Hello,

We build motor drives and welding inverters, and we need a 650 V half-bridge IGBT module: two switches in series, each with its freewheeling diode, in one closed unit that bolts to our heat sink. We expect to take 100,000 a year and aim for a cost of about 40 euros each.

Our DC link runs at up to 380 V. Each switch, and each diode, must carry 350 A DC with the mounting face at 80 °C and no junction above 150 °C, leaving switching losses aside. The circuit must hold 2,000 V AC to the heat sink for one minute. Between power terminals we need at least 8 mm of creepage and 6 mm of clearance.

The sink has a 92 x 45 mm place for each module, with 1 mm free all round and two M5 threads 80 mm apart on its long centre line. Nothing may reach past that free edge or stand more than 27 mm above the sink, and the module may weigh 250 g at most.

Three busbars lie across the top, all at one height, with M5 screws from above at 23 mm pitch on the same centre line. From the end away from the driver they are output, negative, positive. The screws reach up to 9 mm below the bars. All M5 screws are tightened to 3 N m, and a bar may pull up with 80 N for a moment. The driver has four push-on receptacles for 2.8 x 0.5 mm tabs (IEC 61210), at the positive end; allow 50 N on each, pushing or pulling.

The module lives in a closed cabinet, so bare terminals are acceptable. Plastics must be UL 94 V-0. We replace a failed module whole.

Our own power-electronics assembly plant will build it. It has no etching line, and its moulds run without side cores.

Regards,
Purchasing and drives engineering

**Design reasoning**

**1. Heat and force set the budget**

At 350 A an IGBT switch drops about 1.6 V and loses 560 W; its diodes drop about 1.45 V and lose 508 W. The 70 K between face and junction allows 0.125 K/W for the IGBTs and 0.138 K/W for the diodes. Chips that block 650 V leave 270 V over the link for turn-off spikes. An M5 screw at 3 N m pulls about 3 / (0.2 x 0.005) = 3,000 N, which no plastic should carry for years.

**2. Two IGBTs a switch, in two rows**

Each switch has two 200 A IGBTs, 10 x 10, and two 200 A diodes, 10 x 8. One IGBT of the same area would be 14 square, with its solder corners 10 from the centre instead of 7. The two rows also leave a lane 8 wide along the centre line, where the terminals' feet stand.

**3. Two ceramics, one turned round**

A single ceramic for both switches would be 63.5 long. Copper and alumina differ by about 10 ppm/K, so over 100 K its ends would shear the solder by 31.75 x 0.001 = 0.032 mm. Two plates of 31.5 x 39.5 halve that at the ends. The lower switch is the upper one turned through 180 degrees, so one set of tools serves both.

The ceramic is 0.32 alumina. Silicon nitride conducts better, but the price aim rules it out while alumina is expected to meet the heat budget. Copper 0.3 thick on both faces keeps the plate nearly balanced as it cools. Without etching, the tracks are blanked as separate foils and placed in a jig, with gaps of 0.8.

Two copper links, 12 mm² together, carry the upper emitter current over the negative track to the lower collector.

**4. A 3 mm copper base, slightly convex**

Two end screws would leave the middle of a flat base poorly pressed. The base is therefore pressed 0.3 convex below. Soldering pulls it back, and about 0.1 should remain for the screws to flatten. A 5 mm base would be stiffer but adds 3,800 x 2 mm³ of copper, 68 g, and takes the module from 198 to 266 g.

**5. Solder first, case afterwards**

Terminals moulded into the case would save a piece of handling, but the case would then go through reflow. PBT melts near 225 °C, and tin-silver solder needs more than that in the oven. So the terminals are soldered upright, the case is lowered over them, and their pads are folded down last.

**6. No plastic in the busbar clamp**

A threaded insert under a bar that rests on plastic loses its clamp force as the plastic creeps. Here a loose M5 nut sits in a hexagon pocket under the folded 1 mm strap. Tightening lifts the nut 0.2 and squeezes strap against bar. A blind well reaches 10.5 below the terminal face and keeps the screw's tip out of the circuit.

A bar's pull first bends a step in the strap. After 0.1 of lift, the strap's shoulders meet the roof on 2 x 1.3 x 1 mm², so 80 N gives 31 MPa there.

**7. Distance between terminals**

Pads 12.5 wide at 23 pitch are 10.5 apart. Inside, the 16 wide shoulders are only 7 apart. The plinth between the blocks is cored 1.5 deep, which makes the path along the roof at least 1.5 + 7 + 1.5 = 10.

Along the gel's surface the path would still be 7, which is 1 short. So a rib 1.2 thick and 7 wide hangs from the roof between neighbouring terminals and dips 0.8 into the gel. That makes 7 + 2 x 0.8 = 8.6 under it, and 2 x √(2.9² + 3²) + 1.2 = 9.5 round its ends. Up to a height of 13.9 the closed case holds about 32.6 ml, of which the parts inside take 4.7, so the 28 ml of gel stands about there; the ribs end at 13.1.

**8. Driver tabs stand on the base**

Tabs fixed in the case would have to be wired after it closes. Instead each pair is moulded into a holder pegged to the base, and its leads are soldered in the open. A plug's push goes into the base. The roof, 0.2 above the holder, keeps its 1.2 pegs from coming out. The deck is at 17 and the blades stand 7 above it, inside the 27 limit.

**9. Screw load past the case**

A brass bush at each end takes the screw's load to the base. Its flange stands 0.1 over the case's floor, so it retains the case without clamping it. Silicone in a groove seals the rim, and 28 ml of gel covers chips, bonds, links and leads.

**Making, at 100,000 a year**

- Case: PBT-GF30 V0, injection moulded, every opening along the pull, 0.6 degree draft on the tall walls.
- Baseplate: ETP copper, blanked, pressed convex, drilled, nickel plated.
- Bushes: brass, cold headed, knurled, nickel plated.
- Ceramics: tape cast and fired, plain rectangles.
- Foils: OFHC copper, blanked, oxidised and bonded directly to the ceramic.
- Terminals and links: ETP copper from progressive dies, inside bend radius one thickness; terminals nickel plated.
- Tabs: brass, progressive die, tips ground, nickel plated.
- Tab holders: PBT-GF30 V0, moulded round the tabs.
- Bonds: aluminium wire, 0.5 for power and 0.3 for signals.
- Bought: chips, solder preforms, ISO 4032 nuts, lead wire, gel and adhesives.

**Assembly**

1. Bond foils to ceramics; solder the chips; bond the wires; test.
2. Solder the substrates to the base, and the links and upright terminals to their tracks, in a graphite jig.
3. Set the tab holders in epoxy; solder the leads and tack the long pair.
4. Lay silicone, lower the case, press in the bushes, cure.
5. Fill with gel through the ends of the terminal slots; cure.
6. Drop in the nuts, fold the pads, test isolation and switching.

**Check against the brief**

- 350 A, 150 °C: to be tested. With estimates of 0.095 and 0.12 K/W, the IGBTs reach 133 °C and the diodes 141 °C before switching losses.
- 380 V link: met, with 650 V chips; spikes to be tested in the inverter.
- 2,000 V to the sink: to be tested.
- Creepage: not yet shown. It is 8.6 under the ribs inside the case, with the gel at 13.9 as reckoned; along the roof it is at least 10. The gel's level there is still to be measured: 0.3 lower, which is 0.8 ml less gel, leaves just 8. If the level scatters that much, the fill must be raised.
- Clearance: met, 9.5 at the closest place in air, round the ribs' ends.
- Place on the sink: met, 92 x 45 with holes at 80; play in the screw holes and the case can shift an edge by up to 0.5, inside the free 1 mm.
- Height: met, 24.1 unbolted.
- Mass: met, 198 g.
- Busbars: met, M5 at 23, all faces at 23 high, 10.5 free for the screw.
- 3 N m: open, and to be tested. Each bush presses the copper at 3,000 / 22.2 = 135 MPa, so the base must keep its temper through reflow; each nut corner presses its pocket with up to about 230 N. A nut's face may be just 6.9 across, round the strap's 6.2 hole: 3,000 / 7.2 = 417 MPa on copper, so a smaller hole must be worked out.
- 80 N bar pull: open. Unless the bar holds the pad level, the pad's neck sees 80 x 7.7 / (10 x 1² / 6) = 370 MPa, at which copper yields; the strap must be thicker there, or the pad held down. Also to be tested on a hot case, since the shoulders press the roof with 31 MPa. The foot's solder is estimated below 20 MPa.
- Tabs: size met; 50 N to be tested.
- UL 94 V-0: met by the grade of case and holders; to be confirmed for gel, adhesives and lead insulation.
- Plant limits: met, no etching and no side cores.
- 40 euros: not costed; chips, parts and labour have to be priced before release. Alumina, blanked foils, identical substrates and a plain two-plate case mould serve it.

**Weak spots**

- The bow left after reflow is an estimate; the press tool is set from measured plates.
- Folding a pad puts an estimated 19 MPa into its soldered foot; joints from trial folds must be sectioned.
- The 0.8 track gaps, 0.33 between the sense bonds and the chips' edges, 0.6 between one rib and the negative terminal below it, and 2 between the negative and output terminals low down, hold only under bubble-free gel, so a vacuum fill must be worked out and proved.
- The lower switch's gate leads run most of the module's length, so they are twisted.

design.py (build123d, millimetres) builds the pieces and their assembly, and ends with product, the parts list, where each made piece names the folder of its shop programs. Its other words: joins: how the copies of a body hold; order: each copy with the way it comes from, and how far; stands: false if it is held, hung or bolted down; mounted: what a wall, door or bench holds; set: formed after fitting; part_of: the larger machine; yearly: how many are made in a year; spec: the ratings, loads, sizes and flows of such a product; tools: tool points with their payload; harnesses: wires and cables with their ends, holds and runs, cut to length; fills: oil, gas, sand, potting or vacuum in a vessel, not drawn.

FILE: design.py
"""Half-bridge IGBT module, 650 V, 400 A. Terminals along +x: output, negative, positive."""
from build123d import *


SIDES = (1, -1)
UPRIGHT = (Align.CENTER, Align.MIN)

# Case
LENGTH, WIDTH = 92, 45
RIM_Z, FLOOR_Z, DECK_Z, BLOCK_Z = 1.4, 4.2, 17, 22
RECESS_L, RECESS_W = 12, 17.5
BLOCK_L, BLOCK_W = 16, 24.4
PLINTH_H = 1.5
SLOT_L, SLOT_W, SLOT_Y = 13.4, 2.6, 7.1
CORNER_R, EDGE_R = 0.9, 0.6
WALL, OUTER_WALL, DRAFT, PLAY, TAB_PLAY = 1.8, 2.3, 0.6, 0.2, 0.15
LIP, GROOVE_W, GROOVE_H = 0.5, 0.8, 0.4  # groove for the sealing bead
POCKET_AF, POCKET_Z = 8.15, 17.1  # holds an ISO 4032 M5 nut
WELL_D, WELL_Z = 5.8, 12.5  # a screw may reach 10 below the terminal's face
FUNNEL = 20  # degrees of lead-in under each tab slot
THROAT, RAMP_W, RAMP_H, RIB_T, RIB_PITCH = 1.1, 0.9, 1.6, 1.2, 4  # anvil and ribs that guide each terminal
ROOF_Z = DECK_Z - WALL
DAM_W, DAM_Z = 7, 13.1  # ribs between neighbouring terminals; they dip 0.8 into the gel, which stands at about 13.9

# Baseplate and bushes: two-hole module pattern, M5 screws at 80
MOUNT_PITCH, MOUNT_D = 80, 5.5
FLANGE_D, FLANGE_T = 10.5, 0.6
BASE_L, BASE_W, BASE_T, BASE_R = 90, 43, 3, 1.5
PRESSED_BOW, BOW = 0.3, 0.1  # convex below: as pressed, and as drawn, once the soldered substrates have pulled it back
FLANGE_PLAY = 0.1  # over the case's floor, so that the screw's load stays off the plastic
COLLAR_D, COLLAR_H = 8.4, FLOOR_Z + FLANGE_PLAY - BASE_T
SEAT_D, GRIP, SHANK_L, LEAD_IN = 6.5, 0.08, 2.4, 0.2  # knurled shank, drawn plain, in a reamed seat

# Substrates: x counts outward from the module's middle; the lower switch is the upper one turned round
FOIL_T, CERAMIC_T, FOIL_R = 0.3, 0.32, 0.4
BASE_SOLDER, FOOT_SOLDER = 0.2, 0.1  # under the substrates, and under the feet of terminals and links
CERAMIC_L, CERAMIC_W, CERAMIC_X = 31.5, 39.5, 16
BORDER, GAP, LAND = 1, 0.8, 0.4  # bare ceramic round and between the tracks; bare copper beside a soldered foot
EMITTER_L, TONGUE_L, TONGUE_W, SIGNAL_L = 4.8, 12.4, 5.6, 1.4
COPPER_L, COPPER_W = CERAMIC_L - 2 * BORDER, CERAMIC_W - 2 * BORDER
COPPER_X = CERAMIC_X - COPPER_L / 2
SENSE_X = COPPER_X + COPPER_L - SIGNAL_L / 2
GATE_X = SENSE_X - SIGNAL_L - GAP
BACKING_Z = BASE_T - BOW + BASE_SOLDER
CERAMIC_Z = BACKING_Z + FOIL_T
FOIL_Z = CERAMIC_Z + CERAMIC_T
TRACK_Z = FOIL_Z + FOIL_T
SOLE_Z = TRACK_Z + FOOT_SOLDER

# Chips, each with its solder, and their bond wires
CHIP_W, CHIP_T, CHIP_Y = 10, 0.2, 9
IGBT_L, IGBT_X, DIODE_L, DIODE_X = 10, 20.9, 8, 11.3
POWER_D, BONDS, BOND_PITCH = 0.5, 10, 0.9  # 20 A a wire
STITCHES, STITCH_X, STITCH_PITCH = 4, 9.1, 4.4  # two on the diode and two on the IGBT
FINE_D, FINE_X, FINE_PITCH = 0.3, 24.5, 3  # gate and sense wires
LOOP_R = 0.8

# Power terminals
PITCH, STRAP_W, STRAP_T = 23, 12.5, 1
PAD_END, PAD_R, PAD_HOLE = -8, 1, 6.2
NECK_W, NECK_Y, NECK_Z = 10, 5.4, 20.5
RISER_Y = 7.7
ANVIL_Y, FOLD_Z = RISER_Y - THROAT / 2, BLOCK_Z - STRAP_T
BODY_W, LIFT = 16, 0.1  # over the shoulders, and their play under the roof, which lets the case seat on its ledge
STOP_Z = ROOF_Z - LIFT
LEG_Y, STEP_Z, HIP_Z, FOOT_W = 3, 9, 12.5, 11  # relief step and foot
NEGATIVE_FOOT_X, OUTPUT_FOOT_X = -COPPER_X - TONGUE_L / 2, (BODY_W - FOOT_W) / 2  # each foot's offset from its screw
POSITIVE_FOOT_X = -OUTPUT_FOOT_X
LINK_L, LINK_W, LINK_T, LINK_SPAN, LINK_H = 20, 4, 1.5, 7.5, 6.2  # two side by side, 12 mm2 in all
LINK_X, LINK_Y = COPPER_X + EMITTER_L - LAND - LINK_L / 2, (COPPER_W - LINK_W) / 2 - LAND

# Signal tabs: IEC 61210 quick-connect 2.8 x 0.5; from +y to -y G2, E2 (lower switch), E1, G1 (upper switch)
TAB_W, TAB_T, TAB_TOP, TAB_CHAMFER = 2.8, 0.5, 24, 0.7
BEVEL, BEVEL_L = 10, 0.6  # degrees and length of the lead-in on both faces
TAB_HOLE, TAB_HOLE_Z = 1.2, 22.2
TAB_X, PAIR_Y, TAB_PITCH = 41, 15, 5
STEM_W, ROOT_Z, SHOULDER_Z, ANCHOR_D, ANCHOR_Z = 3.2, 7.5, 13, 1.6, 11  # the part that is moulded in
TAIL_L, TAIL_W, EYE_D = 5, 2.4, 0.8  # solder tail
TAIL_Z = ROOT_Z + TAIL_W / 2
TAB_HOLES = [(TAB_HOLE, 0, TAB_HOLE_Z), (ANCHOR_D, 0, ANCHOR_Z), (EYE_D, TAIL_W / 2 - TAIL_L, TAIL_Z)]
HOLDER_L, HOLDER_W, HOLDER_H, WINDOW_W, WINDOW_H = 4.8, 7.4, ROOF_Z - PLAY - BASE_T, 2.6, 8
PEG_HOLE, PEG_DEPTH, PEG_D, PEG_L, PEG_PITCH = 2, 1.5, 1.9, 1.2, 4  # two pegs seat each holder in the baseplate
PEGS = [(TAB_X, s * PAIR_Y + k * PEG_PITCH / 2) for s in SIDES for k in SIDES]
TWIST_X, TWIST_Z, TWIST_D, LEAD_Y = 19, 9.5, 1.8, 13.5  # the leads that join tracks and tabs


def room_plan(grow=0):
    """The inside of the walls at their foot."""
    with BuildSketch() as plan:
        Rectangle(LENGTH - 2 * (OUTER_WALL - grow), WIDTH - 2 * (OUTER_WALL - grow))
        with GridLocations(LENGTH, 0, 2, 1):
            Rectangle(2 * (RECESS_L + WALL - grow), RECESS_W + 2 * (WALL - grow), mode=Mode.SUBTRACT)
        fillet(vertices(), CORNER_R + grow / 2)
    return plan.sketch


def jaw(length, width):
    """A drafted rib that hangs from the fold to the roof; its face at y = 0 guides a riser, and a ramp leads that in from below."""
    with BuildPart() as rib:
        with BuildSketch(Plane.XY.offset(FOLD_Z)):
            Rectangle(length, width, align=UPRIGHT)
        extrude(amount=ROOF_Z - FOLD_Z, taper=DRAFT)
        with BuildSketch(Plane.YZ):
            Polygon((0, ROOF_Z), (RAMP_W, ROOF_Z), (0, ROOF_Z + RAMP_H), align=None)
        extrude(amount=length, both=True, mode=Mode.SUBTRACT)
    return rib.part


def case_room():
    """All that is hollow under the case."""
    plans = [room_plan(grow) for grow in (0, LIP, LIP + GROOVE_W)]
    anvil, rib = jaw(NECK_W, WALL), jaw(RIB_T, SLOT_W)
    with BuildPart() as room:
        with BuildSketch(Plane.XY.offset(BASE_T)):
            add(plans[0])
        extrude(amount=ROOF_Z - BASE_T, taper=DRAFT)
        fillet(faces().sort_by(Axis.Z)[-1].edges(), EDGE_R)
        with BuildSketch(Plane.XY.offset(BASE_T)):  # sealing groove
            add(plans[2])
            add(plans[1], mode=Mode.SUBTRACT)
        extrude(amount=GROOVE_H)
        with BuildSketch(Plane.XY.offset(RIM_Z)):  # rebate for the baseplate and its adhesive
            RectangleRounded(BASE_L + 2 * PLAY, BASE_W + 2 * PLAY, BASE_R + PLAY)
        extrude(amount=BASE_T - RIM_Z)
        with BuildSketch(Plane.XY.offset(BASE_T)):  # bush holes
            with GridLocations(MOUNT_PITCH, 0, 2, 1):
                Circle(COLLAR_D / 2 + PLAY)
        extrude(amount=FLOOR_Z - BASE_T)
        with BuildSketch(Plane.XY.offset(ROOF_Z)):  # bosses that close the screw wells
            with GridLocations(PITCH, 0, 3, 1):
                Circle(WELL_D / 2 + WALL)
        extrude(amount=WELL_Z - DECK_Z, taper=DRAFT, mode=Mode.SUBTRACT)
        with BuildSketch(Plane.XY.offset(ROOF_Z)):  # coring of the blocks round the nut pockets
            with GridLocations(PITCH, 0, 3, 1):
                Rectangle(BLOCK_L - 2 * WALL, BLOCK_W - 2 * WALL)
                RegularPolygon(SLOT_Y - SLOT_W / 2, 6, major_radius=False, mode=Mode.SUBTRACT)
        extrude(amount=BLOCK_Z - DECK_Z, taper=DRAFT)
        with BuildSketch(Plane.XY.offset(ROOF_Z)):  # coring of the plinth, which gives 10 of creepage between shoulders
            with GridLocations(PITCH, 0, 2, 1):
                Rectangle(PITCH - BLOCK_L, BLOCK_W - 2 * WALL)
        extrude(amount=PLINTH_H, taper=DRAFT)
        with BuildSketch(Plane.XY.offset(DECK_Z)):  # ribs that part the gel's surface between neighbouring risers
            with Locations((0, RISER_Y)), GridLocations(PITCH, 0, 2, 1):
                Rectangle(RIB_T, DAM_W)
        extrude(amount=DAM_Z - DECK_Z, taper=DRAFT, mode=Mode.SUBTRACT)
        with BuildSketch(Plane.XY.offset(ROOF_Z)):  # terminal slots; the gel's needles go in at their ends, beside the anvils
            with Locations((0, SLOT_Y)), GridLocations(PITCH, 0, 3, 1):
                Rectangle(SLOT_L, SLOT_W)
        extrude(amount=FOLD_Z - ROOF_Z, taper=DRAFT)
        with Locations((0, ANVIL_Y)), GridLocations(PITCH, 0, 3, 1):  # an anvil before each riser
            add(anvil, rotation=(0, 0, 180), mode=Mode.SUBTRACT)
        with Locations((0, ANVIL_Y + THROAT)), GridLocations(PITCH, 0, 3, 1), GridLocations(RIB_PITCH, 0, 3, 1):  # ribs behind it
            add(rib, mode=Mode.SUBTRACT)
        with BuildSketch(Plane.XY.offset(DECK_Z)):  # tab slots
            with Locations((TAB_X, PAIR_Y), (TAB_X, -PAIR_Y)), GridLocations(0, TAB_PITCH, 1, 2):
                Rectangle(TAB_W + 2 * TAB_PLAY, TAB_T + 2 * TAB_PLAY)
        extrude(amount=-WALL, taper=-FUNNEL)
    return room.part


def make_case():
    room = case_room()
    with BuildPart() as case:
        with BuildSketch(Plane.XY.offset(RIM_Z)):
            Rectangle(LENGTH, WIDTH)
        extrude(amount=DECK_Z - RIM_Z, taper=DRAFT)
        with BuildSketch(Plane.XY.offset(DECK_Z)):  # screw recesses
            with GridLocations(LENGTH, 0, 2, 1):
                Rectangle(2 * RECESS_L, RECESS_W)
        extrude(amount=FLOOR_Z - DECK_Z, taper=DRAFT, mode=Mode.SUBTRACT)
        with BuildSketch(Plane.XY.offset(DECK_Z)):  # terminal blocks
            with GridLocations(PITCH, 0, 3, 1):
                Rectangle(BLOCK_L, BLOCK_W)
        extrude(amount=BLOCK_Z - DECK_Z, taper=DRAFT)
        fillet([e for e in edges() if abs(e.tangent_at().Z) > 0.9], CORNER_R)
        tops = faces().filter_by(Plane.XY).filter_by_position(Axis.Z, DECK_Z - PLAY, BLOCK_Z + PLAY)
        fillet([e for top in tops for e in top.outer_wire().edges()], EDGE_R)
        with BuildSketch(Plane.XY.offset(DECK_Z)):  # plinth between the blocks, flush with their flanks
            Rectangle(2 * PITCH, BLOCK_W)
        extrude(amount=PLINTH_H, taper=DRAFT)
        with BuildSketch(Plane.XY.offset(POCKET_Z)):  # nut pockets
            with GridLocations(PITCH, 0, 3, 1):
                RegularPolygon(POCKET_AF / 2, 6, major_radius=False)
        extrude(amount=BLOCK_Z - POCKET_Z, taper=-DRAFT, mode=Mode.SUBTRACT)
        with BuildSketch(Plane.XY.offset(POCKET_Z)):  # blind screw wells
            with GridLocations(PITCH, 0, 3, 1):
                Circle(WELL_D / 2)
        extrude(amount=WELL_Z - POCKET_Z, taper=DRAFT, mode=Mode.SUBTRACT)
        add(room, mode=Mode.SUBTRACT)
        with BuildSketch(Plane.XY.offset(FOLD_Z)), GridLocations(PITCH, 0, 3, 1):  # mouths of the terminal slots
            with Locations((0, SLOT_Y)):
                Rectangle(SLOT_L, SLOT_W)
            Rectangle(NECK_W, ANVIL_Y, align=UPRIGHT, mode=Mode.SUBTRACT)
        extrude(amount=STRAP_T, mode=Mode.SUBTRACT)
        with BuildSketch(*[Plane.YZ.offset(k * PITCH) for k in (-1, 0, 1)]), Locations((ANVIL_Y - STRAP_T, FOLD_Z)):  # the anvils' noses
            Rectangle(STRAP_T, STRAP_T, align=Align.MIN)
            Circle(STRAP_T, mode=Mode.SUBTRACT)
        extrude(amount=NECK_W / 2, both=True, mode=Mode.SUBTRACT)
    return case.part


def dish(bow, z):
    """A ball that passes through the baseplate's ends at height z, and hangs lower by bow in the middle."""
    radius = (BASE_L / 2) ** 2 / (2 * bow)
    return Pos(Z=z - bow + radius) * Sphere(radius, rotation=(90, 0, 0))


def make_baseplate():
    """Convex below, so that the two end screws press its middle onto the heat sink. Solder and adhesive fill the hollow above."""
    under, over = dish(BOW, 0), dish(BOW, BASE_T)
    with BuildPart() as base:
        with BuildSketch():
            RectangleRounded(BASE_L, BASE_W, BASE_R)
        extrude(amount=2 * BASE_T, both=True)
        add(under, mode=Mode.INTERSECT)
        add(over, mode=Mode.SUBTRACT)
        with GridLocations(MOUNT_PITCH, 0, 2, 1):
            Hole(SEAT_D / 2)
        with Locations((0, 0, BASE_T)), Locations(*PEGS):
            Hole(PEG_HOLE / 2, PEG_DEPTH)
    return base.part


def make_bush():
    """The flange stops the case's floor from lifting out of its adhesive; the collar takes the screw's load on to the baseplate."""
    with BuildPart() as bush:
        with BuildSketch():
            Circle((SEAT_D + GRIP) / 2)
        extrude(amount=-SHANK_L)
        chamfer(edges().sort_by(Axis.Z)[0], LEAD_IN)
        with BuildSketch():
            Circle(COLLAR_D / 2)
        extrude(amount=COLLAR_H)
        with BuildSketch(Plane.XY.offset(COLLAR_H)):
            Circle(FLANGE_D / 2)
        extrude(amount=FLANGE_T)
        Hole(MOUNT_D / 2)
    return bush.part


def mirrored(*half):
    """An outline that is symmetric about x, from its corners on the +y side."""
    return [(x, -y) for x, y in half] + list(half[::-1])


def oblong(length, width):
    return mirrored((-length / 2, width / 2), (length / 2, width / 2))


EMITTER_END, TONGUE_END, COLLECTOR_END = COPPER_X + EMITTER_L, COPPER_X + TONGUE_L, GATE_X - SIGNAL_L / 2 - GAP
EMITTER = mirrored((COPPER_X, COPPER_W / 2), (EMITTER_END, COPPER_W / 2), (EMITTER_END, TONGUE_W / 2), (TONGUE_END, TONGUE_W / 2))
COLLECTOR = mirrored((TONGUE_END + GAP, TONGUE_W / 2 + GAP), (EMITTER_END + GAP, TONGUE_W / 2 + GAP),
                     (EMITTER_END + GAP, COPPER_W / 2), (COLLECTOR_END, COPPER_W / 2))
SIGNAL = oblong(SIGNAL_L, COPPER_W)
BACKING = oblong(COPPER_L, COPPER_W)


def foil(outline):
    with BuildPart() as copper:
        with BuildSketch():
            Polygon(*outline, align=None)
            fillet(vertices(), FOIL_R)
        extrude(amount=FOIL_T)
    return copper.part


def plate(length, width, thickness):
    with BuildPart() as flat:
        with BuildSketch():
            Rectangle(length, width)
        extrude(amount=thickness)
    return flat.part


def make_solder_preform():
    """As it lies after reflow, in the baseplate's hollow under a substrate."""
    hollow = Pos(X=-CERAMIC_X) * dish(BOW, BOW)
    with BuildPart() as layer:
        with BuildSketch():
            Rectangle(COPPER_L, COPPER_W)
        extrude(amount=BASE_SOLDER)
        add(hollow, mode=Mode.INTERSECT)
    return layer.part


def make_backing_foil():
    return foil(BACKING)


def make_ceramic():
    return plate(CERAMIC_L, CERAMIC_W, CERAMIC_T)


def make_collector_track():
    return foil(COLLECTOR)


def make_emitter_track():
    return foil(EMITTER)


def make_signal_track():
    return foil(SIGNAL)


def make_igbt_chip():
    """Collector below; emitter on top, with the gate pad in the middle of the outer edge."""
    return plate(IGBT_L, CHIP_W, CHIP_T)


def make_diode_chip():
    """Cathode below, anode on top."""
    return plate(DIODE_L, CHIP_W, CHIP_T)


def bond_path(d, *stitches):
    """Corners (x, z) of a wire that lies flat on each stitch and loops 4 d high between them."""
    path = []
    for x, z in stitches:
        if path:
            path.append(((path[-1][0] + x - 2 * d) / 2, CHIP_T + 4 * d))
        path += [(x - 2 * d, z + d / 2), (x + 2 * d, z + d / 2)]
    return path


POWER_PATH = bond_path(POWER_D, (COPPER_X + EMITTER_L / 2, 0), *[(STITCH_X + k * STITCH_PITCH, CHIP_T) for k in range(STITCHES)])
GATE_PATH = bond_path(FINE_D, (FINE_X, CHIP_T), (GATE_X, 0))
SENSE_PATH = bond_path(FINE_D, (FINE_X, CHIP_T), (SENSE_X, 0))


def bond(d, path):
    # The wedge flattens each stitch onto its pad; the wire is drawn round throughout
    with BuildPart() as wire:
        with BuildLine(Plane.XZ) as line:
            FilletPolyline(*path, radius=LOOP_R)
        with BuildSketch(Plane((path[0][0], 0, path[0][1]), z_dir=(1, 0, 0))):
            Circle(d / 2)
        sweep(path=line.wire())
    return wire.part


def make_power_bond():
    return bond(POWER_D, POWER_PATH)


def make_gate_bond():
    return bond(FINE_D, GATE_PATH)


def make_sense_bond():
    return bond(FINE_D, SENSE_PATH)


def bent(thickness, middle):
    """The edge view of a strip along its middle line, bent at an inside radius of one thickness."""
    with BuildSketch() as view:
        with BuildLine():
            FilletPolyline(*middle, radius=1.5 * thickness)
        trace(line_width=thickness)
    return view.sketch


FOOT_Z, PAD_Z = SOLE_Z + STRAP_T / 2, BLOCK_Z + STRAP_T / 2
KNEE_Z = (FOOT_Z + STEP_Z) / 2
TERMINAL_LINE = [(LAND - TONGUE_W / 2, FOOT_Z), (LEG_Y, FOOT_Z), (LEG_Y, STEP_Z), (RISER_Y, STEP_Z), (RISER_Y, PAD_Z), (PAD_END, PAD_Z)]
LINK_LINE = [(x, z + LINK_T / 2) for z, x in mirrored((0, LINK_L / 2), (0, LINK_SPAN / 2), (LINK_H, LINK_SPAN / 2))]


def terminal(foot_x):
    """Foot, relief step, shoulders, riser, and the pad that is folded over the nut at a notched neck."""
    view, top = bent(STRAP_T, TERMINAL_LINE), BLOCK_Z + STRAP_T
    with BuildPart() as strap:
        with BuildSketch(Plane.YZ):
            add(view)
        extrude(amount=PITCH, both=True)
        with BuildSketch(Plane.XZ):
            with Locations((foot_x, 0)):
                Rectangle(FOOT_W, HIP_Z, align=UPRIGHT)
            with Locations((0, KNEE_Z)):
                Rectangle(BODY_W, STOP_Z - KNEE_Z, align=UPRIGHT)
                Rectangle(STRAP_W, top, align=UPRIGHT)
        extrude(amount=WIDTH, both=True, mode=Mode.INTERSECT)
        fillet(edges().filter_by(Axis.Z).group_by(Axis.Y)[0], PAD_R)
        with BuildSketch(Plane.XY.offset(NECK_Z)):
            Circle(PAD_HOLE / 2)
            with Locations((0, NECK_Y)), GridLocations(STRAP_W, 0, 2, 1):
                Rectangle(STRAP_W - NECK_W, RISER_Y, align=UPRIGHT)
        extrude(amount=top - NECK_Z, mode=Mode.SUBTRACT)
    return strap.part


def make_positive_terminal():
    return terminal(POSITIVE_FOOT_X)


def make_negative_terminal():
    return terminal(NEGATIVE_FOOT_X)


def make_output_terminal():
    return terminal(OUTPUT_FOOT_X)


def make_link():
    """Joins the upper emitter to the lower collector, over the negative track."""
    view = bent(LINK_T, LINK_LINE)
    with BuildPart() as link:
        with BuildSketch(Plane.XZ):
            add(view)
        extrude(amount=LINK_W / 2, both=True)
    return link.part


def blade(holes):
    """A flat blade; shoulders and an anchor hole key it in the holder, and the lead is soldered to its tail."""
    with BuildPart() as tab:
        with BuildSketch(Plane.XZ):
            with Locations((0, ROOT_Z)):
                Rectangle(TAB_W, TAB_TOP - ROOT_Z, align=UPRIGHT)
                Rectangle(STEM_W, SHOULDER_Z - ROOT_Z, align=UPRIGHT)
                Rectangle(TAIL_L, TAIL_W, align=(Align.MAX, Align.MIN))
            chamfer(vertices().group_by(Axis.Y)[-1], TAB_CHAMFER)
            for d, x, z in holes:
                with Locations((x, z)):
                    Circle(d / 2, mode=Mode.SUBTRACT)
        extrude(amount=TAB_T / 2, both=True)
        with BuildSketch(Plane.YZ), Locations((0, TAB_TOP - BEVEL_L)):
            Rectangle(2 * TAB_T, BEVEL_L, align=UPRIGHT)
            Trapezoid(TAB_T, BEVEL_L, 90 - BEVEL, align=UPRIGHT, mode=Mode.SUBTRACT)
        extrude(amount=TAB_W, both=True, mode=Mode.SUBTRACT)
    return tab.part


def make_signal_tab():
    return blade(TAB_HOLES)


def holder_outside():
    with BuildPart() as block:
        with BuildSketch(Plane.YZ), Locations((0, BASE_T + HOLDER_H / 2)):
            RectangleRounded(HOLDER_W, HOLDER_H, EDGE_R)
        extrude(amount=HOLDER_L / 2, taper=DRAFT)
        chamfer(faces().sort_by(Axis.X)[-1].edges(), EDGE_R / 2)
        with BuildSketch(Plane.YZ.offset(HOLDER_L / 2)), Locations((0, BASE_T + HOLDER_H / 2)):
            RectangleRounded(WINDOW_W, WINDOW_H, EDGE_R)
        extrude(amount=-HOLDER_L / 2, taper=DRAFT, mode=Mode.SUBTRACT)
        mirror(about=Plane.YZ)
        with BuildSketch(Plane.XY.offset(BASE_T)), GridLocations(0, PEG_PITCH, 1, 2):
            Circle(PEG_D / 2)
        extrude(amount=PEG_L, both=True)
        chamfer(edges().group_by(Axis.Z)[0], LEAD_IN)
    return block.part


def make_tab_holder():
    """Moulded round a pair of tabs and pegged in epoxy to the baseplate, which takes a plug's push and pull; the roof keeps the pegs in."""
    block, tab = holder_outside(), make_signal_tab()
    with BuildPart() as holder:
        add(block)
        with GridLocations(0, TAB_PITCH, 1, 2):
            add(tab, mode=Mode.SUBTRACT)
    return holder.part


def make_nut():
    """ISO 4032 M5."""
    thread, flats, height = 5, 8, 4.7
    with BuildPart() as nut:
        with BuildSketch():
            Circle(0.58 * flats)
        extrude(amount=height)
        chamfer(edges().filter_by(GeomType.CIRCLE), 0.5)
        with BuildSketch():
            RegularPolygon(flats / 2, 6, major_radius=False)
        extrude(amount=height, mode=Mode.INTERSECT)
        Hole(thread / 2)
    return nut.part


def copies(piece, places, x=0, y=0, z=0):
    return [place * Pos(x, y, z) * piece for place in places]


if __name__ == "__main__":
    switches = [Rot(Z=0), Rot(Z=180)]  # upper, lower
    chips = [switch * Pos(Y=s * CHIP_Y) for switch in switches for s in SIDES]
    bonds = [chip * Pos(Y=(k - (BONDS - 1) / 2) * BOND_PITCH) for chip in chips for k in range(BONDS)]
    signals = [switch * Pos(X=x) for switch in switches for x in (GATE_X, SENSE_X)]
    holders = [Pos(TAB_X, -s * PAIR_Y) for s in SIDES]
    tabs = [Pos(TAB_X, -s * (PAIR_Y + k * TAB_PITCH / 2)) for s in SIDES for k in SIDES]
    poles = [Pos(X=k * PITCH) for k in (-1, 0, 1)]  # output, negative, positive
    assembly = Compound(children=[
        Location() * make_baseplate(),  # Baseplate-1
        Location() * make_case(),  # Case-1
        *copies(make_bush(), [Pos(X=s * MOUNT_PITCH / 2) for s in SIDES], z=BASE_T),  # Bush
        *copies(make_solder_preform(), switches, x=CERAMIC_X, z=BASE_T - BOW),  # Solder preform
        *copies(make_backing_foil(), switches, x=CERAMIC_X, z=BACKING_Z),  # Backing foil
        *copies(make_ceramic(), switches, x=CERAMIC_X, z=CERAMIC_Z),  # Ceramic
        *copies(make_collector_track(), switches, z=FOIL_Z),  # Collector track
        *copies(make_emitter_track(), switches, z=FOIL_Z),  # Emitter track
        *copies(make_signal_track(), signals, z=FOIL_Z),  # Signal track
        *copies(make_igbt_chip(), chips, x=IGBT_X, z=TRACK_Z),  # IGBT chip
        *copies(make_diode_chip(), chips, x=DIODE_X, z=TRACK_Z),  # Diode chip
        *copies(make_power_bond(), bonds, z=TRACK_Z),  # Power bond
        *copies(make_gate_bond(), chips, z=TRACK_Z),  # Gate bond
        *copies(make_sense_bond(), chips, y=FINE_PITCH, z=TRACK_Z),  # Sense bond
        *copies(make_link(), [Pos(Y=s * LINK_Y) for s in SIDES], x=LINK_X, z=SOLE_Z),  # Link
        poles[0] * make_output_terminal(),  # Output terminal-1
        poles[1] * make_negative_terminal(),  # Negative terminal-1
        poles[2] * make_positive_terminal(),  # Positive terminal-1
        *copies(make_signal_tab(), tabs),  # Signal tab
        *copies(make_tab_holder(), holders),  # Tab holder
        *copies(make_nut(), poles, z=POCKET_Z),  # Nut
    ])


def named(piece, count, n=1):
    """The names of the n-th run of so many copies."""
    return [f"{piece}-{(n - 1) * count + k + 1}" for k in range(count)]


def lower(travel, *names):
    return {"put": list(names), "from": [0, 0, 1], "travel": travel}


def signal_leads(name, n, runs, holds):
    """Gate and auxiliary emitter of switch n, from their tracks to the tails of their tabs."""
    s = SIDES[n - 1]
    spots = [([s * GATE_X, -s * LINK_Y, TRACK_Z], [-s, 0, 1]), ([s * SENSE_X, -s * LEAD_Y, TRACK_Z], [-s, 0, 1]),
             *[([TAB_X - TAIL_L, -s * (PAIR_Y + k * TAB_PITCH / 2), TAIL_Z], [-1, 0, 0]) for k in SIDES]]
    metals = named("Signal track", 2, n) + named("Signal tab", 2, n)
    ends = {end: {"on": on, "by": "solder", "at": at, "out": out} for end, on, (at, out) in zip(("gate", "sense", "G", "E"), metals, spots)}
    return {"name": name, "after": "@tabs 2", "ends": ends, "holds": holds, "runs": runs,
            "wires": [[f"G{n}", "gate.1", "G.1", "AWG26 PTFE 600 V yellow", 0.2], [f"E{n}", "sense.1", "E.1", "AWG26 PTFE 600 V red", 0.2]]}


# The long pair runs outside the bonds, tacked with silicone to a link and to the upper collector track before the case goes on.
tacks = {"a": {"at": [-TWIST_X, LINK_Y, TWIST_Z], "along": [3, 0, 1]},
         "b": {"by": "glue", "on": "Link-1", "at": [LINK_X, LINK_Y, SOLE_Z + LINK_H + LINK_T + TWIST_D / 2], "along": [1, 0, 0]},
         "c": {"by": "glue", "on": "Collector track-1", "at": [TWIST_X, LINK_Y, TRACK_Z + TWIST_D / 2], "along": [1, 0, 0]}}
harnesses = [signal_leads("Upper gate leads", 1, [["gate", 14, "G"], ["sense", 14, "E"]], {}),
             signal_leads("Lower gate leads", 2, [["gate", 11, "a"], ["sense", 14, "a"], {"via": ["a", 14.5, "b", 25.5, "c"], "cover": "twisted"},
                                                  ["c", 18, "G"], ["c", 18, "E"]], tacks)]

# solder is vacuum reflow, chips first with the higher-melting alloy; its layer under each foot is drawn as a gap
# glue is epoxy under the tab holders, cured before wiring, and silicone under the case; its bead is not drawn
# stake is a pad folded down, which shuts the case's block in between itself and the terminal's shoulders
feet = {"Output terminal-1": "Collector track-2", "Negative terminal-1": "Emitter track-2", "Positive terminal-1": "Collector track-1"}
joins = [["Case-1", "Baseplate-1", "glue"], *[[strap, track, "solder"] for strap, track in feet.items()], *[[strap, "Case-1", "stake"] for strap in feet]]
substrates, pairs = [], []
for n in (1, 2):  # upper switch, lower switch
    backing, ceramic, collector, emitter = (f"{piece}-{n}" for piece in ("Backing foil", "Ceramic", "Collector track", "Emitter track"))
    gate, sense = named("Signal track", 2, n)
    holder, pair = f"Tab holder-{n}", named("Signal tab", 2, n)
    joins += [[copper, ceramic, "braze"] for copper in (backing, collector, emitter, gate, sense)]
    joins += [[holder, tab, "overmould"] for tab in pair]
    joins += [[f"Solder preform-{n}", copper, "solder"] for copper in (backing, "Baseplate-1")]
    joins += [[holder, "Baseplate-1", "glue"], [f"Bush-{n}", "Baseplate-1", "press"]]
    joins += [[f"Link-{n}", track, "solder"] for track in ("Emitter track-1", "Collector track-2")]
    for c in (2 * n - 1, 2 * n):
        igbt, diode = f"IGBT chip-{c}", f"Diode chip-{c}"
        joins += [[igbt, collector, "solder"], [diode, collector, "solder"]]
        joins += [[wire, on, "weld"] for wire in named("Power bond", BONDS, c) for on in (igbt, diode, emitter)]
        joins += [[f"Gate bond-{c}", on, "weld"] for on in (igbt, gate)] + [[f"Sense bond-{c}", on, "weld"] for on in (igbt, sense)]
    pairs.append({"group": f"tabs {n}", "steps": [{"put": pair}, lower(25, holder)]})  # the holder is moulded round the tabs, not put on
    substrates.append({"group": f"switch {n}", "steps": [
        {"put": [backing]}, lower(4, ceramic), lower(8, collector, emitter, gate, sense),
        lower(12, *named("IGBT chip", 2, n), *named("Diode chip", 2, n)),
        lower(16, *named("Power bond", 2 * BONDS, n), *named("Gate bond", 2, n), *named("Sense bond", 2, n))]})  # the bonder forms each wire in place

product = {
    "name": "Half-bridge IGBT module, 650 V 400 A",
    "yearly": 100000,
    "pieces": {
        "Case": {"folder": "case", "material": "PBT-GF30 V0", "finish": "white plastic"},
        "Baseplate": {"folder": "baseplate", "material": "copper ETP", "finish": "nickel"},
        "Bush": {"folder": "bush", "material": "brass C260", "finish": "nickel"},
        "Ceramic": {"folder": "ceramic", "material": "ceramic Al2O3", "finish": "white ceramic"},
        "Backing foil": {"folder": "backing_foil", "material": "copper OFHC", "finish": "copper"},
        "Collector track": {"folder": "collector_track", "material": "copper OFHC", "finish": "copper"},
        "Emitter track": {"folder": "emitter_track", "material": "copper OFHC", "finish": "copper"},
        "Signal track": {"folder": "signal_track", "material": "copper OFHC", "finish": "copper"},
        "Power bond": {"folder": "power_bond", "material": "aluminium 1350", "finish": "aluminium"},
        "Gate bond": {"folder": "gate_bond", "material": "aluminium 1350", "finish": "aluminium"},
        "Sense bond": {"folder": "sense_bond", "material": "aluminium 1350", "finish": "aluminium"},
        "Link": {"folder": "link", "material": "copper ETP", "finish": "copper"},
        "Output terminal": {"folder": "output_terminal", "material": "copper ETP", "finish": "nickel", "set": True},
        "Negative terminal": {"folder": "negative_terminal", "material": "copper ETP", "finish": "nickel", "set": True},
        "Positive terminal": {"folder": "positive_terminal", "material": "copper ETP", "finish": "nickel", "set": True},
        "Signal tab": {"folder": "signal_tab", "material": "brass C260", "finish": "nickel"},
        "Tab holder": {"folder": "tab_holder", "material": "PBT-GF30 V0", "finish": "white plastic"},
        "IGBT chip": {"bought": "trench field-stop IGBT chip 650 V 200 A with gate resistor, 10 x 10", "material": "silicon with aluminium top metal and a silver back", "finish": "dark grey", "grams": 0.1},
        "Diode chip": {"bought": "fast recovery diode chip 650 V 200 A, 10 x 8", "material": "silicon with aluminium top metal and a silver back", "finish": "dark grey", "grams": 0.06},
        "Solder preform": {"bought": f"solder preform SAC305, {COPPER_L} x {COPPER_W} x {BASE_SOLDER}", "material": "tin-silver solder", "finish": "tin", "grams": 1.6},
        "Nut": {"bought": "ISO4032 M5", "finish": "zinc steel"},
    },
    "joins": joins,
    "harnesses": harnesses,
    # For reflow a graphite jig, pinned in the bush seats, places substrates and links and holds the terminals by pad hole and shoulders.
    # The terminals stand upright while the case goes on and the gel goes in; they are folded over the nuts last.
    "order": [*substrates, *pairs, {"put": ["Baseplate-1"]}, lower(5, *named("Solder preform", 2)), *[lower(10, "@" + s["group"]) for s in substrates],
              lower(35, *named("Link", 2)), lower(40, *feet),
              *[lower(35, "@" + p["group"]) for p in pairs], lower(70, "Case-1"), lower(90, *named("Bush", 2)), lower(85, *named("Nut", 3))],
    "fills": [{"in": "Case-1", "of": "silicone gel potting", "litres": 0.028}],  # covers bonds, links and leads; the air above takes up its swelling
    "part_of": "inverter",
    "stands": False,
    "mounted": ["Baseplate-1"],  # bolted to the inverter's heat sink
    # 650 V is what a switch blocks (DC link to 430 V). 400 A is direct current, with the junctions under 150 C: in the IGBTs
    # (1.6 V, 0.095 K/W) on a baseplate at 85 C, in the diodes (1.45 V, 0.12 K/W) at 80 C. Switching losses come off that.
    # About 640 W are lost in the chips and 60 W in the conductors. Fuse, short-circuit turn-off and touch guard are the inverter's.
    "spec": {"volts": 650, "amps": 400, "hz": 50, "ka": 2, "bil_kv": 4, "watts_lost": 700, "cooling": "through the baseplate to a heat sink", "ip": "IP00",
             "grams": 198, "size": [LENGTH, WIDTH, TAB_TOP],
             # The 92 x 45 package, on a sink tapped M5 at 80
             "mates": [["Baseplate-1", f"module {WIDTH}"], ["Baseplate-1", f"holes {MOUNT_PITCH}"], *[[nut, "M5"] for nut in named("Nut", 3)],
                       *[[tab, f"quick-connect tab {TAB_W} x {TAB_T}"] for tab in named("Signal tab", 4)]],
             "loads": [{"on": "Bush-1", "newtons": 3500, "way": [0, 0, -1]},  # an M5 screw at 3.5 N m
                       *[{"on": strap, "newtons": 100, "way": [0, 0, 1]} for strap in feet],  # a busbar's pull
                       *[{"on": "Signal tab-1", "newtons": 53, "way": [0, 0, s]} for s in SIDES]],  # a receptacle pulled off and pushed on
             "swap": {"pull": [0, 0, 1], "grip": "Case-1", "release": "screws", "live": False, "tools": True}},
}
